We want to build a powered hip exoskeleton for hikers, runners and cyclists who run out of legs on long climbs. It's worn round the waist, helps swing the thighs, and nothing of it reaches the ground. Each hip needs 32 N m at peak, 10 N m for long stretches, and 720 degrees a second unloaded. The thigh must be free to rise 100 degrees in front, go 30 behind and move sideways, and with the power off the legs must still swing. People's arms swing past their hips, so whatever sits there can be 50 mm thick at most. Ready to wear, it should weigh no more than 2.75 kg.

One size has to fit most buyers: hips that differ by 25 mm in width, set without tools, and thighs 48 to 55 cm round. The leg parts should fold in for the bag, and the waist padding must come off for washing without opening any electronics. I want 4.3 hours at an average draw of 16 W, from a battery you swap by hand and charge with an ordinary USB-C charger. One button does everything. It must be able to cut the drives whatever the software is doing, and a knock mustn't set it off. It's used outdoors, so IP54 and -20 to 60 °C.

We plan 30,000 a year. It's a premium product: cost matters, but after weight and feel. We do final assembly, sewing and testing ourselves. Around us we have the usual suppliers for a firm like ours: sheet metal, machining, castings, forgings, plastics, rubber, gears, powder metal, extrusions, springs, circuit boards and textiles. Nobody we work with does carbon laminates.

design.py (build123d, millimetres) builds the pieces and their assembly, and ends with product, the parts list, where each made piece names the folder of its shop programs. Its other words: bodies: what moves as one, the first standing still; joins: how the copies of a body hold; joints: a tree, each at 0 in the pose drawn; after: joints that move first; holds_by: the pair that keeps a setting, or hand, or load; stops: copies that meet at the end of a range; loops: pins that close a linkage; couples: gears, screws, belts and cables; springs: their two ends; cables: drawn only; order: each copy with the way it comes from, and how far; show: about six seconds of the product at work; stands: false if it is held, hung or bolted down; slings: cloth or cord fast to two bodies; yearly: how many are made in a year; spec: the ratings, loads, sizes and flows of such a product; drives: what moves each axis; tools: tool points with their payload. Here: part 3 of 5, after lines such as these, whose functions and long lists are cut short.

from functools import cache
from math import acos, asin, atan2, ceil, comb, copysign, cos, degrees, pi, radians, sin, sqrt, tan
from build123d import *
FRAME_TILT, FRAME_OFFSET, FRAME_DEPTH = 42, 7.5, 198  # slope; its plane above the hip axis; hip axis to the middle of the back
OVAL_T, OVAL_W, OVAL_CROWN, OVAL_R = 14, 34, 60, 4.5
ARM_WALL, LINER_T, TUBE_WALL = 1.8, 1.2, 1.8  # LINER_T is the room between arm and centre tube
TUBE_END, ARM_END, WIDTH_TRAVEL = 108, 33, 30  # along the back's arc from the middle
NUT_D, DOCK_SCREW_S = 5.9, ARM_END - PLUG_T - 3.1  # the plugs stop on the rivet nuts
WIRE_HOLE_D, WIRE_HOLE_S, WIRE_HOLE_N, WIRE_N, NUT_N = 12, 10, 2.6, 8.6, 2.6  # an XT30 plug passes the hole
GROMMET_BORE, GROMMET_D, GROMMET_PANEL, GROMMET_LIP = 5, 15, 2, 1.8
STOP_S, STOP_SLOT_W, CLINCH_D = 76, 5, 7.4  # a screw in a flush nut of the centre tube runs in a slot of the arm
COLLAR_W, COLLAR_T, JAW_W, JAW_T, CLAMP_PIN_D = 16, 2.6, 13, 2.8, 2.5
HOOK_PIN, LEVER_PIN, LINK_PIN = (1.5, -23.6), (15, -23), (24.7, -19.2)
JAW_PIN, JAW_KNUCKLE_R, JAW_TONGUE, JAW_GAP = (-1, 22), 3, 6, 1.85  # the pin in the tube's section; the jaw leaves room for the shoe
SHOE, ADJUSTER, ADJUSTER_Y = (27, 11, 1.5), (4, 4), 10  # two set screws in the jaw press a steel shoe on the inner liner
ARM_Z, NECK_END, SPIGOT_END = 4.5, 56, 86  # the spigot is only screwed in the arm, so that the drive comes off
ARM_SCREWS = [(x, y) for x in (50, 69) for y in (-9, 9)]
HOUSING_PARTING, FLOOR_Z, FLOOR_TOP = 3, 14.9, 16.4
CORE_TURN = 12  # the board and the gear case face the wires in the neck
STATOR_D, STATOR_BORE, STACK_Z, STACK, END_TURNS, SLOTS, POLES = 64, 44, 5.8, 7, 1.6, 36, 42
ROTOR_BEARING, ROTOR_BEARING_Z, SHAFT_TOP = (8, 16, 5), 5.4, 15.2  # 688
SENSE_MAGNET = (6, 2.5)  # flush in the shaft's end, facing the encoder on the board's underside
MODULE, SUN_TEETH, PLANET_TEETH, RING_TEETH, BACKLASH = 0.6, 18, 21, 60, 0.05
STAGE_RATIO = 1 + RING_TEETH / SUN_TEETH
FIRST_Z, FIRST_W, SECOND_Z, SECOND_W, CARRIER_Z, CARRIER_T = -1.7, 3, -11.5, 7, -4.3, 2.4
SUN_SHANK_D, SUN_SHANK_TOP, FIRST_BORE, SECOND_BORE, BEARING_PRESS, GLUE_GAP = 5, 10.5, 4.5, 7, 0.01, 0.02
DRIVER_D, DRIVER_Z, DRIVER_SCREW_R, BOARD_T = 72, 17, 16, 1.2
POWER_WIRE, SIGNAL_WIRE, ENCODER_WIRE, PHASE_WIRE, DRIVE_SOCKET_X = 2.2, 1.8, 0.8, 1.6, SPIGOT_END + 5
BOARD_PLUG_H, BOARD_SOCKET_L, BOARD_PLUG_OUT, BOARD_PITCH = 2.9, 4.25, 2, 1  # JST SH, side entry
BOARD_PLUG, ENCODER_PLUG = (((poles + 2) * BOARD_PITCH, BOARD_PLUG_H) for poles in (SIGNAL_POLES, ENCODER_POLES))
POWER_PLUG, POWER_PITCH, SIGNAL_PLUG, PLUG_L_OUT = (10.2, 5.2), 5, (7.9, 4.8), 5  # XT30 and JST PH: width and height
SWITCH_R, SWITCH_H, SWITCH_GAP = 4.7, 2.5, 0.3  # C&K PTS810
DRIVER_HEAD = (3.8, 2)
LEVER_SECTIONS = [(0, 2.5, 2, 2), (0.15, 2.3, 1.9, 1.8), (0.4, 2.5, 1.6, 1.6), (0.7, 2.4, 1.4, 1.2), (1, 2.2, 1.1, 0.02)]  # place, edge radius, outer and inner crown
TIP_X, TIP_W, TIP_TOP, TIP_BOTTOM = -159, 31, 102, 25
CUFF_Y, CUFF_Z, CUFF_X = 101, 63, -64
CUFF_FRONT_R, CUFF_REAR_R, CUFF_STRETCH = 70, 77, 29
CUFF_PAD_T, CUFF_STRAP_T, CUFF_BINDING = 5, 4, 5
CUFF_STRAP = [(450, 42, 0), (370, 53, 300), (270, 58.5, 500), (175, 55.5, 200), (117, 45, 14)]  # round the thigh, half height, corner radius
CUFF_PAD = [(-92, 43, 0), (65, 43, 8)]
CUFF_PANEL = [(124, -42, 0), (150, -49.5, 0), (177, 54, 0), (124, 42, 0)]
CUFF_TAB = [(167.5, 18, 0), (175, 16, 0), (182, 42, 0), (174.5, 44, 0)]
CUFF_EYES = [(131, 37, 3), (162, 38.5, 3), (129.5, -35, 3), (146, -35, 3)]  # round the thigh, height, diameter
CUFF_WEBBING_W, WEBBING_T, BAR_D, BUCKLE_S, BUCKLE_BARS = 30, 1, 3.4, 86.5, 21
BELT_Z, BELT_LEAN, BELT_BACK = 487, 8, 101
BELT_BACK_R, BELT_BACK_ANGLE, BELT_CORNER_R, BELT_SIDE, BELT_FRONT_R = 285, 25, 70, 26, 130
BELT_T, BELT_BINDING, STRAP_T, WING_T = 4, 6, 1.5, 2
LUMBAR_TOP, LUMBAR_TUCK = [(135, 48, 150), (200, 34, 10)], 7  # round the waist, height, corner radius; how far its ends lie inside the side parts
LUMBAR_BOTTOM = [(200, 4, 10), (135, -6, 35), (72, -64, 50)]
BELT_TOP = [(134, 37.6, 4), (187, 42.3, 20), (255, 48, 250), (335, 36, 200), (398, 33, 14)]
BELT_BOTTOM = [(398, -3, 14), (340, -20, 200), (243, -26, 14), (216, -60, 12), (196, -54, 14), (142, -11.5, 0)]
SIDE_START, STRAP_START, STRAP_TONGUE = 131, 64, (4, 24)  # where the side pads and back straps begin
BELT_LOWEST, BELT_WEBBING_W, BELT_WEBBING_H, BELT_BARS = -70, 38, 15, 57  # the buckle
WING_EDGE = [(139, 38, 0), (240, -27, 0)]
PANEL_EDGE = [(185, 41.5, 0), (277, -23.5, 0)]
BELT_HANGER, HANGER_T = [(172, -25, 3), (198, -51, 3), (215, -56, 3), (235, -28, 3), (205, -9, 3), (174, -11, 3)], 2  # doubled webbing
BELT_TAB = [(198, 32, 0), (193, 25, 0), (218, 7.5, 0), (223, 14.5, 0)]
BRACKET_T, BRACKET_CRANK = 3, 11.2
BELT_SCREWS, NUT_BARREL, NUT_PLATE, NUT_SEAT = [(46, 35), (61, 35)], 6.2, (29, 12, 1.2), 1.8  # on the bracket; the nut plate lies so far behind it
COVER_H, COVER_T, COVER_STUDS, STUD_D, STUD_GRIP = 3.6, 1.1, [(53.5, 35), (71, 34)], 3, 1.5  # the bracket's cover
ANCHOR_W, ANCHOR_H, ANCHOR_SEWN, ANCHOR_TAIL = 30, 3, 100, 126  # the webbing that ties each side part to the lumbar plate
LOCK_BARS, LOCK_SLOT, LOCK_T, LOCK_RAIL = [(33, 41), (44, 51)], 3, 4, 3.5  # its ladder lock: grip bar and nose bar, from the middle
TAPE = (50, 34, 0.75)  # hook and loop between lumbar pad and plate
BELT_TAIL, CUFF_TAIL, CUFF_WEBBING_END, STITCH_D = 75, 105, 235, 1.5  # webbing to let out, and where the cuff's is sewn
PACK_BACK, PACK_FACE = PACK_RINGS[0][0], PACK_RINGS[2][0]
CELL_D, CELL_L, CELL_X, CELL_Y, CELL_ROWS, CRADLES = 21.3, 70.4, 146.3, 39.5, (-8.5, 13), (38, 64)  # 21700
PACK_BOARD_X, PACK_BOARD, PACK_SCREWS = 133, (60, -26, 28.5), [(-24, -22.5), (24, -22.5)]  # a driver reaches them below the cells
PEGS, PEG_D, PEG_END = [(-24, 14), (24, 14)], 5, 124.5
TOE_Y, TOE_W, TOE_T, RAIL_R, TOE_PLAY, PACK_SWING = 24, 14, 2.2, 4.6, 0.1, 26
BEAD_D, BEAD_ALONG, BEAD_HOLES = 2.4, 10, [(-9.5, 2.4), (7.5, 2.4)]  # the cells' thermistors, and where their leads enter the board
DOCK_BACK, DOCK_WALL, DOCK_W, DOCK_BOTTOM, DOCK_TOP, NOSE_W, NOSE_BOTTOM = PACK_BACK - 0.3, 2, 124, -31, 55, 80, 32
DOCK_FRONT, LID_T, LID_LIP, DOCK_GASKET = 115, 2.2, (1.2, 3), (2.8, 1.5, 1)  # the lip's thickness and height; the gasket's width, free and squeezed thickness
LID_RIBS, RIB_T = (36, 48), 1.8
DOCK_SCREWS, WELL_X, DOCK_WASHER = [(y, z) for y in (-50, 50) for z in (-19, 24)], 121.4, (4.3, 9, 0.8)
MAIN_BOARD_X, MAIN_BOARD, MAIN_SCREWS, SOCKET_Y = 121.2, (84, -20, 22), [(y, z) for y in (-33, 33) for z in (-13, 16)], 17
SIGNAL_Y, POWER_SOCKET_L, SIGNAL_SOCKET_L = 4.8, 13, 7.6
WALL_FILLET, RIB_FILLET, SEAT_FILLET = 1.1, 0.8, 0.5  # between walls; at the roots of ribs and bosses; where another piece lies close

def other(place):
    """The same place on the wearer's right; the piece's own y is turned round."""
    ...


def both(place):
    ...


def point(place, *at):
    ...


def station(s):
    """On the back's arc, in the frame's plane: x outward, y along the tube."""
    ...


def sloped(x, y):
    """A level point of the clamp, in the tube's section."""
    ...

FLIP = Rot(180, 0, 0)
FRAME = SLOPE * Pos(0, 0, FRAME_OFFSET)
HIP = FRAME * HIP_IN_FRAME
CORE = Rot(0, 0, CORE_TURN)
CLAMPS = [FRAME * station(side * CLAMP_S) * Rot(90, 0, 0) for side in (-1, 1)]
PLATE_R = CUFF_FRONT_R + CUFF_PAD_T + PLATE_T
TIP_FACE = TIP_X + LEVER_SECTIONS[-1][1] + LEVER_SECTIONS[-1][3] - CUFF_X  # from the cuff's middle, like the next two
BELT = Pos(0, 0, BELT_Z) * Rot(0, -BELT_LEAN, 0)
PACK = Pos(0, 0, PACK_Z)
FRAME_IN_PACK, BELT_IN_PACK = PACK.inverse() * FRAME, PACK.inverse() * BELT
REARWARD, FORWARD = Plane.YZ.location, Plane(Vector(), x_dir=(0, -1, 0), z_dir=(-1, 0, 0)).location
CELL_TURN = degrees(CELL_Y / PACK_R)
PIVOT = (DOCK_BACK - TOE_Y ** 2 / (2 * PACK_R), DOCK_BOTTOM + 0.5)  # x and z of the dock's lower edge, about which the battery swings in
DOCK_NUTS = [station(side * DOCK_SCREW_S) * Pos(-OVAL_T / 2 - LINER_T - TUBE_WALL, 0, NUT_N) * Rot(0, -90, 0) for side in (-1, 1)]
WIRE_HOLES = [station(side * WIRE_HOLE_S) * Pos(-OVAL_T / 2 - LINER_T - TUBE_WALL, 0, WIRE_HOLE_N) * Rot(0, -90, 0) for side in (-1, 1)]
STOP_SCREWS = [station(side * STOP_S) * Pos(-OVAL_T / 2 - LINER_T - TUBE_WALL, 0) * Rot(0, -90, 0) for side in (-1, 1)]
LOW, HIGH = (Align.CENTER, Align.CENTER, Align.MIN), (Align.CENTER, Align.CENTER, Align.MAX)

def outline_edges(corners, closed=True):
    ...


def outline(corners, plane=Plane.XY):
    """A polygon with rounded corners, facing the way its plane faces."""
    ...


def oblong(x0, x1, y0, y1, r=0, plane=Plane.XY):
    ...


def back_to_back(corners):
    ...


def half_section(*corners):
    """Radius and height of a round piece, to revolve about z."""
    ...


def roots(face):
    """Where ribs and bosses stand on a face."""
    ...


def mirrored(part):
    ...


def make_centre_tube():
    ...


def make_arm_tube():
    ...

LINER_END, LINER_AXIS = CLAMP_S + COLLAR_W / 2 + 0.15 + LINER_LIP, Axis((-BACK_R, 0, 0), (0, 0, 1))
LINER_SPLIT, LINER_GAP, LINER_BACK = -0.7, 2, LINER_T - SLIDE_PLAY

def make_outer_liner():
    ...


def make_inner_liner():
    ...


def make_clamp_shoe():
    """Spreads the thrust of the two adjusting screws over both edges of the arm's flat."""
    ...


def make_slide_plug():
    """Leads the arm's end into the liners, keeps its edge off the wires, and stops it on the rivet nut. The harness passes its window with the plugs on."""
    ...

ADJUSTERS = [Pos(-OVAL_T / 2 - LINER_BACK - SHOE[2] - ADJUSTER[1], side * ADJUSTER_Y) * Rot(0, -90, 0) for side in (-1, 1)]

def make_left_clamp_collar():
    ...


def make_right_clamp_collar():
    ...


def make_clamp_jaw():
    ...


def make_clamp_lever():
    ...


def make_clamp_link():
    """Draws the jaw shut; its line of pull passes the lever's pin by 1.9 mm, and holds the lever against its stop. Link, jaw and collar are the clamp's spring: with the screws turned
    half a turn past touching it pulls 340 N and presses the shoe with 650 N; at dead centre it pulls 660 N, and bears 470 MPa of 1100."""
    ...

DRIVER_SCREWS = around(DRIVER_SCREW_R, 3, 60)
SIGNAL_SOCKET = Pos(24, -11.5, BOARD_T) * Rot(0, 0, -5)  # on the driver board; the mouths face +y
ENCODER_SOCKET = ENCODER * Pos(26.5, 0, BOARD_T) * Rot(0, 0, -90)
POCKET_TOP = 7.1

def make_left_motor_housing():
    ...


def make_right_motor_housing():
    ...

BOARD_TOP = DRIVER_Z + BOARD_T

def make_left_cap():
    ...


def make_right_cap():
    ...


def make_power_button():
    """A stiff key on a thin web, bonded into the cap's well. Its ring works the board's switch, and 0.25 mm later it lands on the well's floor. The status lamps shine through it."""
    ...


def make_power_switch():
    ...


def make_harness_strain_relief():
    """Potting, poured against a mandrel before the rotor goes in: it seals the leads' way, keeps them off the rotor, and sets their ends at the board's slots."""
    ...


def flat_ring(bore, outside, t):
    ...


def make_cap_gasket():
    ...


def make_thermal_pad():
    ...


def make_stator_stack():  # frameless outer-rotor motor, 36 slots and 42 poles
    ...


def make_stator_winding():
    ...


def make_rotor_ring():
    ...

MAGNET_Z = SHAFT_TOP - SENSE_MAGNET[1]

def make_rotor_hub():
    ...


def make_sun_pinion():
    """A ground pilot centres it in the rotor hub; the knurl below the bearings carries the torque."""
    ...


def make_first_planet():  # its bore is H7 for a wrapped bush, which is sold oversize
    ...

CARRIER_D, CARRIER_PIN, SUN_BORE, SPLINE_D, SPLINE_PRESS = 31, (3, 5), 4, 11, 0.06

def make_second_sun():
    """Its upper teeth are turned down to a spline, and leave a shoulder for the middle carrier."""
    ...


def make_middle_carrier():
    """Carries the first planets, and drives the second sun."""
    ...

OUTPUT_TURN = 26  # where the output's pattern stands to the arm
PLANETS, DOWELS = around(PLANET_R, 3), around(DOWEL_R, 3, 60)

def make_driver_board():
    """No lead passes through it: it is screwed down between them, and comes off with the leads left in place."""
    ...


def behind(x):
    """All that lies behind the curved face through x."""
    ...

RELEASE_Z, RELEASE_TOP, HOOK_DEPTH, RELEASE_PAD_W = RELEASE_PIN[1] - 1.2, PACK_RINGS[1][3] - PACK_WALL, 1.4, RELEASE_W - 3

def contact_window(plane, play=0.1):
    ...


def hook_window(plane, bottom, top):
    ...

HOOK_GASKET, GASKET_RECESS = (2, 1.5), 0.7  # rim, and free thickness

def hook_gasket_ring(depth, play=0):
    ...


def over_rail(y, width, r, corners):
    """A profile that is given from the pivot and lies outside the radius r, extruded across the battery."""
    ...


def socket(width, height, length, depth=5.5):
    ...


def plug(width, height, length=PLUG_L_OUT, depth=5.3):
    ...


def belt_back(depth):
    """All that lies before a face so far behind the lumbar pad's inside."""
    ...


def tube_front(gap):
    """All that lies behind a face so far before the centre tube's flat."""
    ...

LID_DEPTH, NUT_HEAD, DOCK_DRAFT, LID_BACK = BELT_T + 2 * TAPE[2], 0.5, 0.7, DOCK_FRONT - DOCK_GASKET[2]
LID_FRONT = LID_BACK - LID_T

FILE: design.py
def dock_corners(inset=0):
    half = DOCK_W / 2 - inset
    return [(y, z, 12 - inset) for y, z in ((-half, DOCK_BOTTOM + inset), (half, DOCK_BOTTOM + inset), (half, DOCK_TOP - inset), (-half, DOCK_TOP - inset))]


def dock_rim(x, inset=0):
    return outline(dock_corners(inset + RIM_INSET), Plane.YZ.offset(x))


RIM_INSET = 0.3


def dock_tray(wall=0):
    with BuildPart() as body:
        extrude(dock_rim(DOCK_FRONT, wall), amount=20, taper=DOCK_DRAFT)
        add(behind(DOCK_BACK - wall), mode=Mode.SUBTRACT)
    return body.part


def dock_nose(wall=0):
    """It reaches under the tube."""
    with BuildPart() as nose:
        extrude(oblong(-NOSE_W / 2 + wall, NOSE_W / 2 - wall, NOSE_BOTTOM + wall, DOCK_TOP - 2 - wall, 4 if wall else 3, Plane.YZ.offset(120)), amount=22 - wall, taper=1)
    return nose.part


def dock_body():
    with BuildPart() as body:
        add(dock_tray())
        add(dock_nose())
        fillet(body.edges(Select.NEW), SEAT_FILLET)
        add(tube_front(0), mode=Mode.SUBTRACT)
    return body.part


def dock_hollow():
    with BuildPart() as nose:
        add(dock_nose(DOCK_WALL))
        add(tube_front(1.25 * DOCK_WALL), mode=Mode.SUBTRACT)
        fillet(nose.edges(Select.NEW), WALL_FILLET)
    with BuildPart() as hollow:
        add(dock_tray(DOCK_WALL))
        add(tube_front(1.25 * DOCK_WALL), mode=Mode.SUBTRACT)
        fillet(hollow.edges().filter_by(lambda edge: edge.bounding_box().min.X > DOCK_FRONT + 1), WALL_FILLET)
        add(nose.part)
    return hollow.part


def dock_windows():
    with BuildPart() as windows:
        extrude(contact_window(Plane.YZ.offset(DOCK_BACK - 3), 0.8), amount=4)
        extrude(hook_window(Plane.YZ.offset(DOCK_BACK - 3), RELEASE_Z - 0.02, RELEASE_Z + 5.2), amount=4)
    return windows.part


@cache
def dock_room():
    with BuildPart() as room:
        add(dock_hollow())
        with Locations(*[Pos(WELL_X, y, z) * REARWARD for y, z in DOCK_SCREWS]):
            Cone(4.5, 4.7, 9, align=LOW, mode=Mode.SUBTRACT)
        with Locations(*[Pos(PEG_END - 1.8, y, z) * REARWARD for y, z in PEGS]):
            Cone(3.9, 4.2, 9, align=LOW, mode=Mode.SUBTRACT)
        with Locations(*[Pos(MAIN_BOARD_X, y, z) * REARWARD for y, z in MAIN_SCREWS]):
            Cone(2.3, 2.5, 8, align=LOW, mode=Mode.SUBTRACT)
        fillet(roots(room.faces().filter_by(GeomType.CYLINDER).sort_by(SortBy.AREA)[-1]), RIB_FILLET)
        for y in (-TOE_Y, TOE_Y):  # a rail for each of the battery's toes, under a window that guides it sideways
            with Locations((PIVOT[0], y, PIVOT[1])):
                Cylinder(RAIL_R, TOE_W + 2 * TOE_PLAY, rotation=(90, 0, 0), mode=Mode.SUBTRACT)
            add(over_rail(y, TOE_W + 2 * TOE_PLAY, RAIL_R, [(2, DOCK_WALL + 0.1), (2, 11.3), (-8, 11.4), (-8, DOCK_WALL + 0.1)]))
        with Locations(*[Pos(MAIN_BOARD_X, y, z) * REARWARD for y, z in MAIN_SCREWS]):
            Cylinder(1.75 / 2, 5.8, align=LOW)
    return room.part


@cache
def dock_moulding():
    with BuildPart() as dock:
        add(dock_body())
        add(dock_room(), mode=Mode.SUBTRACT)
        add(dock_windows(), mode=Mode.SUBTRACT)
        add(hook_gasket_ring(PACK_BACK - DOCK_BACK + GASKET_RECESS, 0.3), mode=Mode.SUBTRACT)  # the battery's gasket is squeezed by a third in here
        with Locations(*[FRAME_IN_PACK * p * Pos(0, 0, NUT_HEAD) * FLIP for p in DOCK_NUTS]):  # it lies on the tube, round the nuts' heads
            Cone(3.6, 4.8, 1, align=LOW, mode=Mode.SUBTRACT)
        with Locations(*[Pos(WELL_X + 1.8, y, z) * REARWARD for y, z in DOCK_SCREWS]):
            Cone(3, 3.2, 9, align=LOW, mode=Mode.SUBTRACT)
            Cylinder(3.2 / 2, 4, mode=Mode.SUBTRACT)
        with Locations(*[Pos(PEG_END - 0.1, y, z) * REARWARD for y, z in PEGS]):
            Cone(PEG_D / 2 - 0.35, PEG_D / 2 + 0.25, PACK_BACK - PEG_END, align=LOW, mode=Mode.SUBTRACT)
    return dock.part


def make_dock():
    with BuildPart() as dock:
        add(dock_moulding())
        for places, d in ((DOCK_NUTS, 4.5), (WIRE_HOLES, GROMMET_D + 0.5)):
            with Locations(*[FRAME_IN_PACK * p for p in places]):
                Cylinder(d / 2, 6.8, mode=Mode.SUBTRACT)
    return dock.part


def make_dock_gasket():
    width, t, _ = DOCK_GASKET
    with BuildPart() as gasket:
        extrude(outline(dock_corners(RIM_INSET + DOCK_WALL + 0.1 - width)) - outline(dock_corners(RIM_INSET + DOCK_WALL + 0.1)), amount=t)
    return gasket.part


LOCK_Z = point(BELT_IN_PACK, BELT_BACK + 3, 0, ANCHOR_H).Z
LOCK_INSIDE, LOCK_START = ANCHOR_W / 2 + 1.4, LOCK_BARS[0][0] - LOCK_SLOT - 0.5


def lock_channel(side, reach=DOCK_W):
    """The room behind a ladder lock's bars, which is open to the side."""
    mouth = Plane((0, side * LOCK_START, 0), x_dir=(1, 0, 0), z_dir=(0, side, 0))
    with BuildPart() as channel:
        extrude(oblong(70, LID_FRONT, -side * (LOCK_Z - LOCK_INSIDE), -side * (LOCK_Z + LOCK_INSIDE), plane=mouth), amount=reach - LOCK_START, taper=-0.55)
        add(belt_back(LID_DEPTH + LOCK_T), mode=Mode.SUBTRACT)
        fillet([edge for edge in channel.edges() if abs(edge.center().Y) < reach - 1], WALL_FILLET)
    return channel.part


def lid_hollow():
    with BuildPart() as hollow:
        extrude(-oblong(LID_T - LOCK_START, LOCK_START - LID_T, LOCK_Z - LOCK_INSIDE - 1, LOCK_Z + LOCK_INSIDE + 1, 2, Plane.YZ.offset(LID_BACK)), amount=20, taper=1)
        add(belt_back(LID_DEPTH + LID_T), mode=Mode.SUBTRACT)
        fillet(hollow.edges(Select.NEW), WALL_FILLET)
    return hollow.part

@cache
def make_lumbar_plate():
    """The dock's sealed cover, which stays on when the belt comes off. Its hump bears on the lumbar pad; beside it, a ladder lock with bars 4 thick takes the webbing of each side part."""
    (lip_t, lip_h), front, half, end = LID_LIP, Plane.YZ.offset(LID_FRONT), LOCK_INSIDE + LOCK_RAIL, LOCK_BARS[1][1]
    with BuildPart() as plate:
        extrude(-dock_rim(LID_BACK, -0.8), amount=LID_T, taper=1)
        with BuildPart():
            extrude(dock_rim(LID_BACK, DOCK_WALL + 0.15), amount=lip_h, taper=1)
            extrude(dock_rim(LID_BACK, DOCK_WALL + 0.15 + lip_t), amount=lip_h, taper=-1, mode=Mode.SUBTRACT)
        with BuildPart() as hump:
            extrude(-outline([(-end, LOCK_Z - half, 1.5), (end, LOCK_Z - half, 1.5), (end, LOCK_Z + half), (-end, LOCK_Z + half)], front), amount=20, taper=0.7)
            for y in (side * y for y in LID_RIBS for side in (-1, 1)):  # they carry the locks' moment down to the lower screws
                extrude(-oblong(y - RIB_T / 2, y + RIB_T / 2, DOCK_BOTTOM + 7, LOCK_Z, 0, front), amount=12, taper=0.7)
            add(belt_back(LID_DEPTH), mode=Mode.SUBTRACT)
            fillet(hump.faces().sort_by(Axis.Z)[-1].edges().sort_by(Axis.X)[0], WALL_FILLET + LID_T)
        fillet(roots(plate.faces().filter_by(Plane.YZ).sort_by(Axis.X)[0]), WALL_FILLET)
        for side in (-1, 1):
            add(lock_channel(side), mode=Mode.SUBTRACT)
            for y, _ in LOCK_BARS:
                extrude(-oblong(*sorted((side * (y - LOCK_SLOT), side * y)), LOCK_Z - LOCK_INSIDE + 0.3, LOCK_Z + LOCK_INSIDE - 0.3, RIB_FILLET, front.offset(-1)), amount=20, taper=-0.7, mode=Mode.SUBTRACT)
        add(lid_hollow(), mode=Mode.SUBTRACT)
        with Locations(*[Pos(LID_BACK, y, z) * REARWARD for y, z in DOCK_SCREWS]):  # the bosses end on the dock's wells, and set the gasket's squeeze
            Cone(3.1, 3, WELL_X - LID_BACK, align=LOW)
        fillet([edge for edge in plate.edges().filter_by_position(Axis.X, LID_BACK - 0.01, LID_BACK + 0.01) if edge.is_interior], SEAT_FILLET)
        with Locations(*[Pos(WELL_X, y, z) * FORWARD for y, z in DOCK_SCREWS]):
            Cylinder(2.4 / 2, WELL_X - LID_BACK + 0.9, align=LOW, mode=Mode.SUBTRACT)
    return plate.part


# ---- Textiles. A course is (x, y, angle of the outward normal, s) at its start, and legs of (length, radius); radius 0 is straight.
def on_course(course, s, depth=0):
    """The point at s, so far outside the course, and the normal's angle there."""
    (x, y, angle, start), legs = course
    for k, (length, r) in enumerate(legs):
        run = s - start if k == len(legs) - 1 else min(s - start, length)
        if r:
            x, y, angle = x + r * (cos(angle + run / r) - cos(angle)), y + r * (sin(angle + run / r) - sin(angle)), angle + run / r
        else:
            x, y = x - run * sin(angle), y + run * cos(angle)
        if s <= (start := start + length):
            break
    return x + depth * cos(angle), y + depth * sin(angle), angle


def legs_between(course, s0, s1):
    start, spans = course[0][3], []
    for k, (length, r) in enumerate(course[1]):
        a, b = max(s0, start) if k else s0, s1 if k == len(course[1]) - 1 else min(s1, start + length)
        if b - a > 1e-6:
            spans.append((a, b, r))
        start += length
    return spans


def seam(corners, closed=True, beside=0):
    """A pattern's edges as rows of points, or the line so far to their right."""
    rows = []
    for edge in outline_edges(corners, closed):
        count = max(ceil(edge.length / 6), 4)
        rows.append([tuple(edge @ (k / count) + (edge % (k / count)).cross(Vector(0, 0, beside)))[:2] for k in range(count + 1)])
    return rows


def binding(corners, width):
    """The strip that edges a pattern along these corners."""
    near, far = seam(corners, False), [row[::-1] for row in seam(corners, False, width)[::-1]]
    end = lambda a, b: [tuple(p + (q - p) * k / 3 for p, q in zip(a, b)) for k in range(4)]
    return [*near, end(near[-1][-1], far[0][0]), *far, end(far[-1][-1], near[0][0])]


def cloth(course, depth, t, pattern, *holes):
    """A flat pattern of thickness t, laid along a course at that depth."""
    ss, heights = zip(*(p for row in pattern for p in row))
    at = lambda s, h, d: Vector(*on_course(course, s, d)[:2], h)
    plain = len(pattern) == 4 and len({round(h, 6) for row in pattern for h in (row[0][1], row[-1][1])}) == 2 and len({round(row[0][0], 6) for row in pattern}) == 2
    more = 0 if plain else 1
    s0, s1, low = min(ss) - more, max(ss) + more, min(heights) - more
    edges = [Edge.make_line(at(s, low, depth), at(s, low, depth + t)) for s in (s0, s1)]
    for a, b, r in legs_between(course, s0, s1):
        edges += [Edge.make_three_point_arc(at(a, low, d), at((a + b) / 2, low, d), at(b, low, d)) if r else Edge.make_line(at(a, low, d), at(b, low, d)) for d in (depth, depth + t)]
    with BuildPart() as piece:
        band = extrude(Face(Wire.combine(edges)[0]), amount=max(heights) + more - low, dir=(0, 0, 1))
        if not plain:
            knife = Shell.make_loft([Wire([Edge.make_spline([at(s, h, d) for s, h in row], parameters=list(range(len(row)))) for row in pattern]) for d in (depth - 0.5, depth + t + 0.5)], ruled=True)
            add(min(band.solid().split(knife, Keep.ALL), key=lambda part: part.bounding_box().size.Z), mode=Mode.REPLACE)
        for s, h, d in holes:
            with Locations(Plane(at(s, h, depth), z_dir=at(s, h, 1) - at(s, h, 0))):
                Cylinder(d / 2, 4 * t, mode=Mode.SUBTRACT)
    return piece.part


def top_to_bottom(corners):
    return [(s, -h, r) for s, h, r in corners[::-1]]


def strip(s0, s1, width, middle=0):
    return seam([(s0, middle - width / 2), (s1, middle - width / 2), (s1, middle + width / 2), (s0, middle + width / 2)])


def webbing(x, y, angle, legs, width):
    return ((x, y, angle, 0), legs), 0, WEBBING_T, strip(0, sum(length for length, _ in legs), width)


def doubled(gap):
    """The legs by which webbing turns round a buckle's bar and comes back to lie on itself."""
    lean, r, back = radians(20), BAR_D / 2 + WEBBING_T, 4
    return [((pi + lean) * r, -r), ((BAR_D - gap - (r + back) * (1 - cos(lean))) / sin(lean), 0), (lean * back, back)]


BELT_HALF = [(6, 0), (BELT_CORNER_R * radians(90 - BELT_BACK_ANGLE), BELT_CORNER_R), (BELT_SIDE, 0), (BELT_FRONT_R * pi / 2, BELT_FRONT_R)]
BELT_REAR = BELT_BACK_R * radians(BELT_BACK_ANGLE)
BELT_LENGTH = BELT_REAR + sum(length for length, _ in BELT_HALF)
BELT_FRONT_X, BELT_GAP, _ = on_course(((BELT_BACK, 0, 0, 0), [(BELT_REAR, BELT_BACK_R), *BELT_HALF]), BELT_LENGTH)
WAIST = (BELT_FRONT_X, -BELT_GAP, -pi, -BELT_LENGTH), [*BELT_HALF[::-1], (2 * BELT_REAR, BELT_BACK_R), *BELT_HALF]
CORNER = Vector(on_course(WAIST, BELT_REAR + BELT_HALF[0][0], -BELT_CORNER_R)[:2])  # the centre of the waist's rear corner
TUCKED_R = BELT_CORNER_R - LUMBAR_TUCK
LUMBAR_R = ((BELT_BACK - CORNER.X) ** 2 + CORNER.Y ** 2 - TUCKED_R ** 2) / (2 * (BELT_BACK - CORNER.X - TUCKED_R))
LUMBAR_HALF = [(LUMBAR_R * asin(CORNER.Y / (LUMBAR_R - TUCKED_R)), LUMBAR_R), (TUCKED_R * acos(CORNER.Y / (LUMBAR_R - TUCKED_R)), TUCKED_R), (15, 0)]
LUMBAR_LENGTH = sum(length for length, _ in LUMBAR_HALF)
LUMBAR_END = on_course(((BELT_BACK, 0, 0, 0), LUMBAR_HALF), LUMBAR_LENGTH)
LUMBAR = (LUMBAR_END[0], -LUMBAR_END[1], -LUMBAR_END[2], -LUMBAR_LENGTH), [*LUMBAR_HALF[:0:-1], (2 * LUMBAR_HALF[0][0], LUMBAR_R), *LUMBAR_HALF[1:]]
LUMBAR_TIP = (LUMBAR_TOP[-1][0], 19, 0)
BELT_UPPER = [LUMBAR_TIP, *LUMBAR_TOP[::-1], *back_to_back(LUMBAR_TOP[::-1]), *back_to_back([LUMBAR_TIP])]
BELT_LOWER = [*back_to_back([*LUMBAR_BOTTOM[::-1], LUMBAR_TIP]), (0, BELT_LOWEST, 300), *LUMBAR_BOTTOM[::-1], LUMBAR_TIP]
SIDE_EDGE = [*BELT_BOTTOM[::-1], *BELT_TOP[::-1], (SIDE_START + 0.5, 33.5, 0)]  # bound; from under the back strap, round the front and back to it
SIDE_PAD = [*SIDE_EDGE, (SIDE_START, -3, 0)]
WING = [*WING_EDGE, (254, -25.3, 0), *BELT_BOTTOM[1::-1], *BELT_TOP[:1:-1], (*BELT_TOP[1][:2], 0)]
WEBBING_START = 380
BELT_PANEL = [*PANEL_EDGE, BELT_BOTTOM[1], (WEBBING_START - 1, -8.5, 0), (WEBBING_START - 1, 33.8, 0), *BELT_TOP[3:1:-1]]


def strap_edge(h, *corners):
    """An edge of the right back strap, which ends at the wing."""
    (s0, h0, _), (s1, h1, _) = WING_EDGE
    return [*[(s, h + rise, r) for s, rise, r in corners], (s0 + (s1 - s0) * (h - h0) / (h1 - h0) - 0.2, h, 0)]


STRAP_UPPER = [strap_edge(h, (STRAP_TONGUE[0], 7, 0), (40, 7, 400)) for h in (26, 31)]
STRAP_LOWER = [strap_edge(h, (STRAP_START, -23, 0), (110, -7, 120)) for h in (2, -3)]
STRAPS = {"back_strap": [*STRAP_LOWER[0], *STRAP_UPPER[0][::-1], (*STRAP_TONGUE, 0), (STRAP_START, STRAP_TONGUE[1], 3)],
          "upper_strap_binding": STRAP_UPPER[0] + STRAP_UPPER[1][::-1], "lower_strap_binding": STRAP_LOWER[1] + STRAP_LOWER[0][::-1]}
CUFF_OPENING = asin((CUFF_REAR_R - CUFF_FRONT_R) / CUFF_STRETCH)
CUFF_FRONT, CUFF_SIDE = CUFF_FRONT_R * (pi / 2 - CUFF_OPENING), CUFF_STRETCH * cos(CUFF_OPENING)
THIGH = ((-CUFF_FRONT_R * sin(CUFF_OPENING), CUFF_FRONT_R * cos(CUFF_OPENING), pi / 2 + CUFF_OPENING, -CUFF_FRONT),
         [(2 * CUFF_FRONT, CUFF_FRONT_R), (CUFF_SIDE, 0), (CUFF_REAR_R * (pi + 2 * CUFF_OPENING), CUFF_REAR_R), (CUFF_SIDE, 0), (CUFF_FRONT, CUFF_FRONT_R)])
THIGH_FRONT = THIGH[0], [(CUFF_FRONT + CUFF_PAD[1][0] - 1, CUFF_FRONT_R), (2 * CUFF_BINDING, 0)]  # the pad's free end lies flat
CUFF_OUTSIDE = CUFF_PAD_T + CUFF_BINDING + WEBBING_T
BUCKLE = Pos(on_course(THIGH, CUFF_FRONT, CUFF_OUTSIDE + BAR_D / 2)[:2]) * Rot(0, 0, -degrees(CUFF_OPENING)) * Pos(BUCKLE_S - CUFF_FRONT, 0) * Rot(90, 0, 0)
BELT_BUCKLE = Pos(BELT_FRONT_X - BELT_T - WING_T - WEBBING_T - BAR_D / 2, 0, BELT_WEBBING_H) * FORWARD


def plate_webbing():
    """Sewn to the thigh plate, and in a loop to the buckle's keeper."""
    bar, turn, start = point(BUCKLE, -BUCKLE_BARS / 2, 0), BAR_D / 2 + WEBBING_T, pi + radians(22)
    lift = atan2(bar.Y, bar.X) + 2 * pi - acos((PLATE_R + turn) / bar.length)
    return webbing(PLATE_R * cos(start), PLATE_R * sin(start), start, [(PLATE_R * (lift - start), PLATE_R), (sqrt(bar.length ** 2 - (PLATE_R + turn) ** 2), 0), *doubled(0.1), (14, 0)], CUFF_WEBBING_W)


def strap_webbing():
    """Sewn far back inside the strap, whose end rides over the buckle when it is drawn in; its tail runs through the ladder lock and lies under the strap."""
    side_end, edge, bend, turn = CUFF_FRONT + CUFF_SIDE, CUFF_STRAP[-1][0] - CUFF_BINDING - 1, 3, BAR_D / 2 + WEBBING_T
    to_bar, under = Vector(edge - BUCKLE_S - BUCKLE_BARS / 2, CUFF_OUTSIDE + BAR_D / 2 - CUFF_PAD_T - bend), CUFF_PAD_T - 2 * WEBBING_T - 0.1
    slope, r = atan2(to_bar.Y, to_bar.X) + asin((bend + turn) / to_bar.length), CUFF_REAR_R + CUFF_PAD_T
    down = (CUFF_OUTSIDE + BAR_D / 2 - turn * cos(slope) - under - bend * (1 - cos(slope))) / sin(slope)
    level = side_end - edge + to_bar.X + (turn - bend) * sin(slope) - down * cos(slope)
    x, y, angle = on_course(THIGH, CUFF_WEBBING_END, CUFF_PAD_T)
    return webbing(x, y, angle + pi, [((CUFF_WEBBING_END - side_end) * r / CUFF_REAR_R, -r), (side_end - edge, 0), (slope * bend, bend), (sqrt(to_bar.length ** 2 - (bend + turn) ** 2), 0), (pi * turn, -turn),
                                      (down, 0), (slope * bend, -bend), (level, 0), (CUFF_TAIL, CUFF_REAR_R + under)], CUFF_WEBBING_W)


def belt_webbing():
    r = BELT_FRONT_R + BELT_T + WING_T
    return webbing(*on_course(WAIST, WEBBING_START, BELT_T + WING_T),
                   [((BELT_LENGTH - WEBBING_START) * r / BELT_FRONT_R, r), (BELT_GAP - BELT_BARS / 2, 0), *doubled(0.4), (BELT_TAIL, -r - 2 * WEBBING_T - 0.4)], BELT_WEBBING_W)


def anchor_webbing():
    """Sewn under a back strap. It passes behind the lumbar plate's bars, round the grip bar, and back under itself over the nose bar, where the belt's pull pinches it.
    The tail lets out 30 mm a side, of which the widest setting takes 25; drawn right out, it frees the belt for washing."""
    (grip, _), (nose, edge), t, r = *LOCK_BARS, WEBBING_T, 1.5 * WEBBING_T
    on_plate = lambda y, depth, radius=r: (BELT_BACK - LUMBAR_R + sqrt((LUMBAR_R + depth) ** 2 - y * y), y, radius)
    on_waist = lambda s, depth, radius: (*on_course(WAIST, s, depth)[:2], radius)
    over, under, sewn = LID_DEPTH + LOCK_T + t / 2, LID_DEPTH - t / 2, BELT_T - t / 2
    corners = [on_waist(ANCHOR_SEWN, sewn, 0), on_waist((ANCHOR_SEWN + STRAP_START) / 2, sewn + 0.1, 100), on_waist(STRAP_START - 0.5, sewn, 4), on_plate(edge + 0.9, over + t + 0.2, 3), on_plate(grip - 0.9, over + t + 0.5), on_plate(grip - 0.9, under - 0.1),
               on_plate(nose - 1.2, under - 0.1), on_plate(nose - 1.2, over + 0.05), on_plate(edge + 0.5, over, 2), on_waist(STRAP_START - 0.9, sewn - t - 0.05, 5), on_waist((ANCHOR_TAIL + STRAP_START) / 2, sewn - t, 150), on_waist(ANCHOR_TAIL, sewn - t - 0.05, 0)]
    edges = outline_edges(corners, False)
    legs = [(edge.length, 0 if edge.geom_type == GeomType.LINE else copysign(edge.radius, (edge % 0).cross(edge % 1).Z)) for edge in edges]
    return ((*corners[0][:2], atan2(-(edges[0] % 0).X, (edges[0] % 0).Y), 0), legs), -t / 2, t, strip(0, sum(length for length, _ in legs), ANCHOR_W)


BRACKET_Z = ARM_Z - OVAL_T / 2


def under_bracket(x, y):
    """Round the waist and up it, where a belt screw passes through the left hanger."""
    at = point(BELT.inverse() * HIP, x, y, BRACKET_Z - BRACKET_CRANK - BRACKET_T - HANGER_T / 2)
    return min((s / 10 for s in range(-2400, -1700)), key=lambda s: (Vector(*on_course(WAIST, s, BELT_T)[:2], at.Z) - at).length), at.Z


HANGER_HOLES = [(*under_bracket(*at), NUT_BARREL + 0.6) for at in BELT_SCREWS]
TEXTILES = {  # course, depth, thickness, pattern, holes
    "belt_lining": (LUMBAR, 0, 1, seam(BELT_UPPER[1:-1] + BELT_LOWER[1:-1])),
    "belt_pad": (LUMBAR, 1, BELT_T - 1, seam(BELT_UPPER[1:-1] + BELT_LOWER[1:-1])),
    "upper_belt_binding": (LUMBAR, 0, BELT_BINDING, binding(BELT_UPPER, BELT_BINDING)),
    "lower_belt_binding": (LUMBAR, 0, BELT_BINDING, binding(BELT_LOWER, BELT_BINDING)),
    **{f"{side}_{name}": (WAIST, depth, t, seam(turn(pattern))) for side, turn in (("left", back_to_back), ("right", list))
       for name, depth, t, pattern in (("side_lining", 0, 1, SIDE_PAD), ("side_pad", 1, BELT_T - 1, SIDE_PAD), *[(name, BELT_T, STRAP_T, pattern) for name, pattern in STRAPS.items()])},
    "anchor_webbing": anchor_webbing(),
    "left_wing": (WAIST, BELT_T, WING_T, seam(back_to_back(WING))),
    "right_wing": (WAIST, BELT_T, WING_T, seam(WING)),
    "left_wing_binding": (WAIST, 0, BELT_BINDING, binding(back_to_back(SIDE_EDGE), BELT_BINDING)),
    "right_wing_binding": (WAIST, 0, BELT_BINDING, binding(SIDE_EDGE, BELT_BINDING)),
    "left_reflective_panel": (WAIST, BELT_T + WING_T, 0.5, seam(back_to_back(BELT_PANEL))),
    "right_reflective_panel": (WAIST, BELT_T + WING_T, 0.5, seam(BELT_PANEL)),
    "belt_tab": (WAIST, BELT_T + WING_T, 1.5, seam(back_to_back(BELT_TAB))),
    "left_hanger": (WAIST, BELT_T, HANGER_T, seam(back_to_back(BELT_HANGER)), *HANGER_HOLES),
    "right_hanger": (WAIST, BELT_T, HANGER_T, seam(BELT_HANGER), *[(-s, h, d) for s, h, d in HANGER_HOLES]),
    "belt_webbing": belt_webbing(),
    "cuff_pad": (THIGH_FRONT, 0, CUFF_PAD_T, seam(top_to_bottom(CUFF_PAD[::-1]) + CUFF_PAD[::-1])),
    "cuff_pad_binding": (THIGH_FRONT, 0, CUFF_BINDING, binding(top_to_bottom(CUFF_PAD[::-1]) + CUFF_PAD[::-1], CUFF_BINDING)),
    "cuff_strap": (THIGH, CUFF_PAD_T, CUFF_STRAP_T, seam(CUFF_STRAP + top_to_bottom(CUFF_STRAP))),
    "cuff_strap_binding": (THIGH, CUFF_PAD_T, CUFF_BINDING, binding(CUFF_STRAP + top_to_bottom(CUFF_STRAP), CUFF_BINDING)),
    "cuff_panel": (THIGH, CUFF_PAD_T + CUFF_STRAP_T, 1, seam(CUFF_PANEL), *CUFF_EYES),
    "cuff_tab": (THIGH, CUFF_PAD_T + CUFF_STRAP_T, 1.5, seam(CUFF_TAB)),
    "plate_webbing": plate_webbing(),
    "strap_webbing": strap_webbing(),
}


def make_belt_lining():
    return cloth(*TEXTILES["belt_lining"])


def make_belt_pad():
    return cloth(*TEXTILES["belt_pad"])


def make_upper_belt_binding():
    return cloth(*TEXTILES["upper_belt_binding"])


def make_lower_belt_binding():
    return cloth(*TEXTILES["lower_belt_binding"])


def make_left_side_lining():
    return cloth(*TEXTILES["left_side_lining"])


def make_right_side_lining():
    return cloth(*TEXTILES["right_side_lining"])


def make_left_side_pad():
    return cloth(*TEXTILES["left_side_pad"])


def make_right_side_pad():
    return cloth(*TEXTILES["right_side_pad"])


def make_left_back_strap():
    return cloth(*TEXTILES["left_back_strap"])


def make_right_back_strap():
    return cloth(*TEXTILES["right_back_strap"])


def make_left_upper_strap_binding():
    return cloth(*TEXTILES["left_upper_strap_binding"])


def make_right_upper_strap_binding():
    return cloth(*TEXTILES["right_upper_strap_binding"])


def make_left_lower_strap_binding():
    return cloth(*TEXTILES["left_lower_strap_binding"])


def make_right_lower_strap_binding():
    return cloth(*TEXTILES["right_lower_strap_binding"])


def make_anchor_webbing():
    return cloth(*TEXTILES["anchor_webbing"])


def make_tape(layer):
    length, width, t = TAPE
    return cloth(LUMBAR, BELT_T + layer * t, t, strip(-length / 2, length / 2, width, ANCHOR_H - 1))


def make_left_wing():
    return cloth(*TEXTILES["left_wing"])


def make_right_wing():
    return cloth(*TEXTILES["right_wing"])


def make_left_wing_binding():
    return cloth(*TEXTILES["left_wing_binding"])


def make_right_wing_binding():
    return cloth(*TEXTILES["right_wing_binding"])


def make_left_reflective_panel():
    return cloth(*TEXTILES["left_reflective_panel"])


def make_right_reflective_panel():
    return cloth(*TEXTILES["right_reflective_panel"])


def make_belt_tab():
    return cloth(*TEXTILES["belt_tab"])


def make_left_hanger():
    return cloth(*TEXTILES["left_hanger"])


def make_right_hanger():
    return cloth(*TEXTILES["right_hanger"])


def make_belt_webbing():
    return cloth(*TEXTILES["belt_webbing"])


def make_cuff_pad():
    return cloth(*TEXTILES["cuff_pad"])


def make_cuff_pad_binding():
    return cloth(*TEXTILES["cuff_pad_binding"])


def make_cuff_strap():
    return cloth(*TEXTILES["cuff_strap"])


def make_cuff_strap_binding():
    return cloth(*TEXTILES["cuff_strap_binding"])


def make_cuff_panel():
    return cloth(*TEXTILES["cuff_panel"])


def make_cuff_tab():
    return cloth(*TEXTILES["cuff_tab"])


def make_plate_webbing():
    return cloth(*TEXTILES["plate_webbing"])


def make_strap_webbing():
    return cloth(*TEXTILES["strap_webbing"])


def cuff_buckle_part(x0, x1):
    """The rails and bars of the cuff's buckle between x0 and x1."""
    half, x = CUFF_WEBBING_W / 2 + 1, BUCKLE_BARS / 2
    with BuildPart() as buckle:
        extrude(oblong(-x - 4.5, x + 7, -half - 5, half + 5, 4, Plane.XY.offset(-1.7)), amount=7)
        extrude(outline([(-x - 6, 1.8), (-x + 4, 3, 20), (x + 2, 5.3, 6), (x + 8, 5.3), (x + 8, 8), (-x - 6, 8)], Plane.XZ), amount=30, both=True, mode=Mode.SUBTRACT)
        extrude(oblong(-x - 6, x + 3.5, -half, half), amount=8, both=True, mode=Mode.SUBTRACT)
        extrude(oblong(0, x + 8, -half, half, plane=Plane.XY.offset(3)), amount=-6, mode=Mode.SUBTRACT)
        with GridLocations(BUCKLE_BARS, 1, 2, 1):
            Cylinder(BAR_D / 2, 2 * half + 2, rotation=(90, 0, 0))
        with Locations((0, 0), (BUCKLE_PARTING - 1.2, 0)):
            Box(2.4, 2 * half + 2, 3)
        extrude(oblong(x0, x1, -30, 30), amount=10, both=True, mode=Mode.INTERSECT)
    return buckle.part


BUCKLE_PARTING = -4


def make_cuff_buckle():
    """The ladder lock; its cross bar is hooked into the keeper."""
    return cuff_buckle_part(BUCKLE_PARTING + 0.1, BUCKLE_BARS)


def make_cuff_buckle_keeper():
    with BuildPart() as keeper:
        add(cuff_buckle_part(-BUCKLE_BARS, BUCKLE_PARTING))
        extrude(outline([(BUCKLE_PARTING - 2.4, 0), (BUCKLE_PARTING - 2.4, -4, 1), (4, -4, 1.5), (4, 2.4, 1), (0.8, 2.4), (0.8, 1.55), (1.2, 1.55), (1.2, -1.55), (BUCKLE_PARTING, -1.55), (BUCKLE_PARTING, 0)], Plane.XZ), amount=8, both=True)
    return keeper.part


def buckle_half(side, reach):  # half of a side-release buckle, with its bar
    half, bar = BELT_WEBBING_W / 2 + 0.5, side * BELT_BARS / 2
    with BuildPart() as body:
        extrude(oblong(reach, bar + side * 3, -half - 2.5, half + 2.5, 2.5), amount=4, both=True)
        extrude(oblong(bar - side * 5, bar + side * 5, -half, half), amount=5, both=True, mode=Mode.SUBTRACT)
        with Locations((bar, 0)):
            Cylinder(BAR_D / 2, 2 * half + 2, rotation=(90, 0, 0))
    return body.part


def prongs(grow):
    with BuildPart() as fork:
        for side in (-1, 1):
            extrude(outline([(11, side * (14 - grow)), (11, side * (18 + grow)), (2 + grow, side * (18 + grow)), (2 + grow, side * 22.2), (-8, side * (21 + 2 * grow)), (-18 - grow, side * (12 + 50 * grow)), (-18 - grow, side * (9 - grow)), (-6, side * (15 - 30 * grow))]), amount=2.4 + grow, both=True)
    return fork.part


def make_belt_buckle_socket():
    with BuildPart() as socket:
        add(buckle_half(-1, 10))
        add(prongs(0.1), mode=Mode.SUBTRACT)
        with Locations((-6, -26), (-6, 26)):
            Cylinder(9, 10, mode=Mode.SUBTRACT)
    return socket.part


def make_belt_buckle_plug():
    with BuildPart() as plug:
        add(buckle_half(1, 10))
        add(prongs(0))
    return plug.part


BRACKET_OUTLINE = [(43.8, -5.5, 4), (78, -5.5, 3), (80, 14, 10), (96, 24, 5), (86, 34.5, 8), (64, 40.8, 30), (39, 41, 5), (38, 23, 2), (43.8, 10, 40)]
COVER_OUTLINE, FLANGE_FACE = [(31, 30.8, 2), (88, 30.8, 1.5), (86, 35.5, 3), (62, 41.2, 80), (29.5, 44, 6)], BRACKET_Z - BRACKET_CRANK
STUDS = [Pos(x, y, FLANGE_FACE) for x, y in COVER_STUDS]


def bracket_side(lift):
    """Seen along the arm: flat under the tube, then cranked inward to the belt."""
    z = BRACKET_Z + lift
    return [(-10, z), (24.5 + lift * 0.7, z, 1.5), (30 + lift * 0.7, z - BRACKET_CRANK, 1.5), (45, z - BRACKET_CRANK)]


@cache
def make_left_belt_bracket():
    with BuildPart() as bracket:
        extrude(outline([*bracket_side(0), *bracket_side(-BRACKET_T)[::-1]], Plane.YZ), amount=110)
        extrude(outline(BRACKET_OUTLINE, Plane.XY.offset(BRACKET_Z + 1)), amount=-20, taper=1, mode=Mode.INTERSECT)
        add(cloth(WAIST, 0, BELT_T + HANGER_T, strip(-260, -160, 160)).moved(HIP.inverse() * BELT), mode=Mode.SUBTRACT)  # the belt's hanger is screwed to its flange
        with Locations(*[(x, FRAME_OFFSET + y) for x, y in ARM_SCREWS]):
            Hole(4.4 / 2)
        with Locations(*BELT_SCREWS):
            Hole(NUT_BARREL / 2 + 0.15)
        with Locations(*[p * Pos(0, 0, -BRACKET_T) * FLIP for p in STUDS]):
            CounterBoreHole(STUD_D / 2, STUD_D / 2 + 0.8, BRACKET_T - STUD_GRIP, BRACKET_T + 1)
    return bracket.part


def make_right_belt_bracket():
    return mirrored(make_left_belt_bracket())


def cover_room():
    with BuildPart() as room:
        extrude(outline([(32.4, 32, 1), (41, 32), (41, 29), (74.5, 29), (74.5, 32), (85, 32, 0.5), (84, 34.6, 0.5), (62, 39.9, 80), (31.2, 42.5, 4)], Plane.XY.offset(FLANGE_FACE)), amount=COVER_H - COVER_T, taper=3)
        with Locations(*STUDS):
            Cone(STUD_D / 2 + 0.6, STUD_D / 2 + 0.8, COVER_H, align=LOW, mode=Mode.SUBTRACT)
    return room.part


@cache
def make_left_bracket_cover():
    """Soft trim over the belt screws. Two barbed studs hold it on the bracket, and it is peeled off by its front end."""
    r = STUD_D / 2 - 0.05
    with BuildPart() as cover:
        extrude(outline(COVER_OUTLINE, Plane.XY.offset(FLANGE_FACE)), amount=COVER_H, taper=3)
        fillet(cover.edges().group_by(Axis.Z)[-1], 1)
        add(cover_room(), mode=Mode.SUBTRACT)
        for place in STUDS:
            revolve(place * half_section((0, 0), (r, 0), (r, -STUD_GRIP - 0.05), (r + 0.45, -STUD_GRIP - 0.05), (r - 0.25, -STUD_GRIP - 1.1), (0, -STUD_GRIP - 1.1)), Axis(place.position, (0, 0, 1)))
    return cover.part


def make_right_bracket_cover():
    return mirrored(make_left_bracket_cover())


NUT_PITCH, NUT_HEIGHT = BELT_SCREWS[1][0] - BELT_SCREWS[0][0], NUT_SEAT + BRACKET_T - 0.2


def nut_plate_moulding():
    length, width, t = NUT_PLATE
    with BuildPart() as plate:
        with BuildSketch():
            RectangleRounded(length, width, 3)
        extrude(amount=-t)
        with GridLocations(NUT_PITCH, 1, 2, 1):
            Cone(NUT_BARREL / 2, NUT_BARREL / 2 - 0.05, NUT_HEIGHT, align=LOW)
            Hole(3 / 2)
    return plate.part


def make_belt_nut_plate():
    """Shut in between hanger and side pad when these are sewn. Its two barrels pass the hanger, stand in the bracket and take the shear, and each keeps the other from turning."""
    with BuildPart() as plate:
        add(nut_plate_moulding())
        with GridLocations(NUT_PITCH, 1, 2, 1):
            Hole(4 / 2)
    return plate.part


# ---- Standard parts
def screw(d, length, head_d, head_h, key, kind="cap"):
    r = head_d / 2
    head = {"cap": [(r, 0), (r, head_h, 0.1 * d), (0, head_h)], "button": [(r, 0), (r, head_h, 0.8 * head_h), (0, head_h)], "sunk": [(r, 0), (0, 0)], "set": [(d / 2, 0), (0, 0)]}[kind]
    neck = [] if kind == "set" else [(d / 2, d / 2 - r if kind == "sunk" else 0)]
    with BuildPart() as bolt:
        revolve(half_section((0, -length), (0.4 * d, -length), (d / 2, 0.1 * d - length), *neck, *head), Axis.Z)
        with BuildSketch(Plane.XY.offset(head_h)):
            RegularPolygon(key / 2, 6, major_radius=False)
        extrude(amount=-0.45 * d, mode=Mode.SUBTRACT)
    return bolt.part


def pin(d, length):
    with BuildPart() as dowel:
        Cylinder(d / 2, length, align=LOW)
        chamfer(dowel.edges().filter_by(GeomType.CIRCLE), min(0.1 * d, 0.3))
    return dowel.part


def bearing_ring(bore, outside, width):
    with BuildPart() as ring:
        add(flat_ring(bore, outside, width))
        chamfer(ring.edges().filter_by(GeomType.CIRCLE), 0.2)
    return ring.part


def make_grommet():  # slit, so that it goes round the finished harness
    with BuildPart() as grommet:
        add(flat_ring(GROMMET_BORE, WIRE_HOLE_D, GROMMET_PANEL).moved(Pos(0, 0, -GROMMET_PANEL)))
        with Locations((0, 0, 0), (0, 0, -GROMMET_PANEL - GROMMET_LIP)):
            add(flat_ring(GROMMET_BORE, GROMMET_D, GROMMET_LIP))
        Box(GROMMET_D, 0.1, GROMMET_D, align=(Align.MIN, Align.CENTER, Align.CENTER), mode=Mode.SUBTRACT)
    return grommet.part


def make_cable_tie():  # bears on the grommet when the harness is pulled
    with BuildPart() as tie:
        add(flat_ring(GROMMET_BORE - 0.2, GROMMET_BORE + 1.8, 2.5))
        extrude(oblong(GROMMET_BORE / 2, GROMMET_BORE / 2 + 3.5, -2.2, 2.2, 0.5), amount=4.4)
    return tie.part


def make_rivet_nut():
    with BuildPart() as nut:
        revolve(half_section((2.35, NUT_HEAD), (3.45, NUT_HEAD), (3.45, 0), (NUT_D / 2 + 0.05, 0), (NUT_D / 2 + 0.05, -8), (2, -8), (2, -3.5), (2.35, -3.5)), Axis.Z)
    return nut.part


# ---- Assembly
OUTPUT, MIDDLE = Rot(0, 0, OUTPUT_TURN), CORE * Rot(0, 0, STAGE_RATIO * (OUTPUT_TURN - CORE_TURN))
ROTOR = CORE * Rot(0, 0, STAGE_RATIO ** 2 * (OUTPUT_TURN - CORE_TURN))
PLANET_SPIN = -RING_TEETH / PLANET_TEETH
SECOND_PLANETS = [OUTPUT * p * Pos(0, 0, SECOND_Z) * Rot(0, 0, PLANET_SPIN * (OUTPUT_TURN - CORE_TURN)) for p in PLANETS]
FIRST_PLANETS = [MIDDLE * p * Pos(0, 0, FIRST_Z) * Rot(0, 0, PLANET_SPIN * STAGE_RATIO * (OUTPUT_TURN - CORE_TURN)) for p in PLANETS]
ROTOR_BEARINGS = [Pos(0, 0, ROTOR_BEARING_Z + k * ROTOR_BEARING[2]) for k in range(2)]
CORES, BOARD_SOCKETS = both(HIP * CORE), [Pos(0, 0, DRIVER_Z) * p for p in (SIGNAL_SOCKET, ENCODER_SOCKET)]
ALONG_PIN = Rot(0, 90, 0)
ARMS = [FRAME, FRAME * FLIP]
SLIDE_PLUG = station(-ARM_END) * Rot(90, 0, 0)
SHOE_PLACE = Plane((-OVAL_T / 2 - LINER_BACK, 0, 0), x_dir=(0, 1, 0), z_dir=(-1, 0, 0)).location
DRIVE_PLUG, DRIVE_SIGNAL_PLUG = (Pos(DRIVE_SOCKET_X, FRAME_OFFSET + y, POCKET_TOP - size[1]) * Rot(0, 0, -90) for y, size in ((-4.2, POWER_PLUG), (5.4, SIGNAL_PLUG)))
DRIVE_PLUGS, DRIVE_SIGNAL_PLUGS = ([HIP * p, other(HIP * p) * Rot(0, 0, 180)] for p in (DRIVE_PLUG, DRIVE_SIGNAL_PLUG))
PACK_BOARD_PLACE, MAIN_BOARD_PLACE = PACK * Pos(PACK_BOARD_X, 0) * REARWARD, PACK * Pos(MAIN_BOARD_X, 0) * FORWARD
HARNESS_PLUGS, SIGNAL_PLUGS = ([MAIN_BOARD_PLACE * Pos(side * y, MAIN_BOARD[2], BOARD_T) for side in (1, -1)] for y in (SOCKET_Y, SIGNAL_Y))
CELL_STRAPS = [PACK * Pos(CELL_X, side * CELL_Y, sum(CELL_ROWS) / 2) * Rot(0, 0, side * CELL_TURN) * Plane((0, side * CELL_L / 2, 0), x_dir=(0, 0, 1), z_dir=(0, side, 0)).location for side in (-1, 1)]
CELL_GROOVE = sqrt((CELL_D + BEAD_D + 0.06) ** 2 - (CELL_ROWS[1] - CELL_ROWS[0]) ** 2) / 2  # from the cells' plane to a bead that lies on both
THERMISTORS = [p * Pos(0, -side * CELL_GROOVE, BEAD_ALONG - CELL_L) for side, p in zip((-1, 1), CELL_STRAPS)]

BELT_WEBBINGS = [BELT * Pos(0, 0, BELT_WEBBING_H) * turn for turn in (FLIP, Pos())]
TIP_BACK = 2 * TIP_X - 2 * CUFF_X - TIP_FACE - LEVER_SECTIONS[-1][2] + LEVER_SECTIONS[-1][3]


def in_drives(piece, *places):
    """Copies of a piece at these places of the left drive, then of the right."""
    return [both(HIP * place)[side] * piece for side in (0, 1) for place in places]


def in_cores(piece, *places):
    """Copies that sit on gear case or driver board, which are the same pieces in both drives and not mirror images."""
    return [core * place * piece for core in CORES for place in places]


def up(z):
    return Pos(0, 0, z)


if __name__ == "__main__":
    assembly = Compound(children=[
        FRAME * make_centre_tube(),  # Centre tube-1
        *[FRAME * p * make_rivet_nut() for p in DOCK_NUTS],  # Rivet nut
        *[FRAME * p * FLIP * flat_ring(4, CLINCH_D, TUBE_WALL) for p in STOP_SCREWS],  # Clinch nut
        *[FRAME * p * make_grommet() for p in WIRE_HOLES],  # Grommet
        *[FRAME * p * up(GROMMET_LIP + 1) * Rot(0, 0, 180) * make_cable_tie() for p in WIRE_HOLES],  # Cable tie
        *[p * make_arm_tube() for p in ARMS],  # Arm tube
        *[p * SLIDE_PLUG * make_slide_plug() for p in ARMS],  # Slide plug
        *[p * station(-LINER_END) * make_outer_liner() for p in ARMS],  # Outer liner
        *[p * station(-LINER_END) * make_inner_liner() for p in ARMS],  # Inner liner
        *[FRAME * p * screw(4, 5, 7.6, 2.2, 2.5, "button") for p in STOP_SCREWS],  # Width stop screw
        *[p * SHOE_PLACE * make_clamp_shoe() for p in CLAMPS],  # Clamp shoe
        CLAMPS[0] * make_left_clamp_collar(),  # Left clamp collar-1
        other(CLAMPS[0]) * make_right_clamp_collar(),  # Right clamp collar-1
        *[p * make_clamp_jaw() for p in CLAMPS],  # Clamp jaw
        *[p * at * screw(*ADJUSTER, ADJUSTER[0], 0, 2, "set") for p in CLAMPS for at in ADJUSTERS],  # Clamp adjusting screw
        *[p * make_clamp_lever() for p in CLAMPS],  # Clamp lever
        *[p * make_clamp_link() for p in CLAMPS],  # Clamp link
        *[p * Pos(*at, -7) * pin(CLAMP_PIN_D, 14) for p in CLAMPS for at in (sloped(*LEVER_PIN), JAW_PIN)],  # Collar pin
        *[p * Pos(*sloped(*HOOK_PIN), -6) * pin(CLAMP_PIN_D, 12) for p in CLAMPS],  # Jaw pin
        *[p * Pos(*sloped(*LINK_PIN), -5) * pin(CLAMP_PIN_D, 10) for p in CLAMPS],  # Link pin
        HIP * make_left_motor_housing(),  # Left motor housing-1
        other(HIP) * make_right_motor_housing(),  # Right motor housing-1
        HIP * make_left_cap(),  # Left cap-1
        other(HIP) * make_right_cap(),  # Right cap-1
        other(HIP) * make_power_button(),  # Power button-1
        other(HIP * CORE * Pos(SWITCH_R, 0, BOARD_TOP)) * make_power_switch(),  # Power switch-1
        HIP * make_harness_strain_relief(),  # Left harness strain relief-1
        other(HIP) * mirrored(make_harness_strain_relief()),  # Right harness strain relief-1
        *[p * socket(*POWER_PLUG, 9) for p in DRIVE_PLUGS],  # Drive socket
        *[p * plug(*POWER_PLUG) for p in DRIVE_PLUGS],  # Drive plug
        *[p * socket(*SIGNAL_PLUG, 9) for p in DRIVE_SIGNAL_PLUGS],  # Drive signal socket
        *[p * plug(*SIGNAL_PLUG) for p in DRIVE_SIGNAL_PLUGS],  # Drive signal plug
        *in_drives(make_cap_gasket(), up(FLOOR_TOP)),  # Cap gasket
        *in_drives(make_thermal_pad(), up(FLOOR_TOP)),  # Thermal pad
        *in_drives(make_driver_board(), CORE * up(DRIVER_Z)),  # Driver board
        *in_cores(socket(*BOARD_PLUG, BOARD_SOCKET_L, 3), BOARD_SOCKETS[0]),  # Board socket
        *in_cores(plug(*BOARD_PLUG, BOARD_PLUG_OUT, 2.9), BOARD_SOCKETS[0]),  # Board plug
        *in_cores(socket(*ENCODER_PLUG, BOARD_SOCKET_L, 3), BOARD_SOCKETS[1]),  # Encoder socket
        *in_cores(plug(*ENCODER_PLUG, BOARD_PLUG_OUT, 2.9), BOARD_SOCKETS[1]),  # Encoder plug
        *in_drives(screw(2, 4, *DRIVER_HEAD, 1.5), *[CORE * p * up(BOARD_TOP) for p in DRIVER_SCREWS]),  # Driver screw
        *in_drives(make_stator_stack(), CORE * up(STACK_Z)),  # Stator stack
        *in_drives(make_stator_winding(), CORE * up(STACK_Z)),  # Stator winding
        *in_drives(make_rotor_ring(), ROTOR * up(STACK_Z)),  # Rotor ring
        *in_drives(make_rotor_hub(), ROTOR),  # Rotor hub
        *in_drives(pin(*SENSE_MAGNET), up(MAGNET_Z)),  # Encoder magnet
        *in_drives(bearing_ring(ROTOR_BEARING[0], 10.6, ROTOR_BEARING[2]), *ROTOR_BEARINGS),  # Rotor bearing inner ring
        *in_drives(bearing_ring(10.8, *ROTOR_BEARING[1:]), *ROTOR_BEARINGS),  # Rotor bearing outer ring
        *in_drives(make_sun_pinion(), ROTOR),  # Sun pinion
        *in_drives(make_first_planet(), *FIRST_PLANETS),  # First planet
        *in_drives(flat_ring(CARRIER_PIN[0] + 0.04, FIRST_BORE, FIRST_W), *FIRST_PLANETS),  # Planet bush
        *in_drives(pin(*CARRIER_PIN), *[MIDDLE * p * up(CARRIER_Z) for p in PLANETS]),  # First planet pin
        *in_drives(make_middle_carrier(), MIDDLE),  # Middle carrier
        *in_drives(make_second_sun(), MIDDLE),  # Second sun
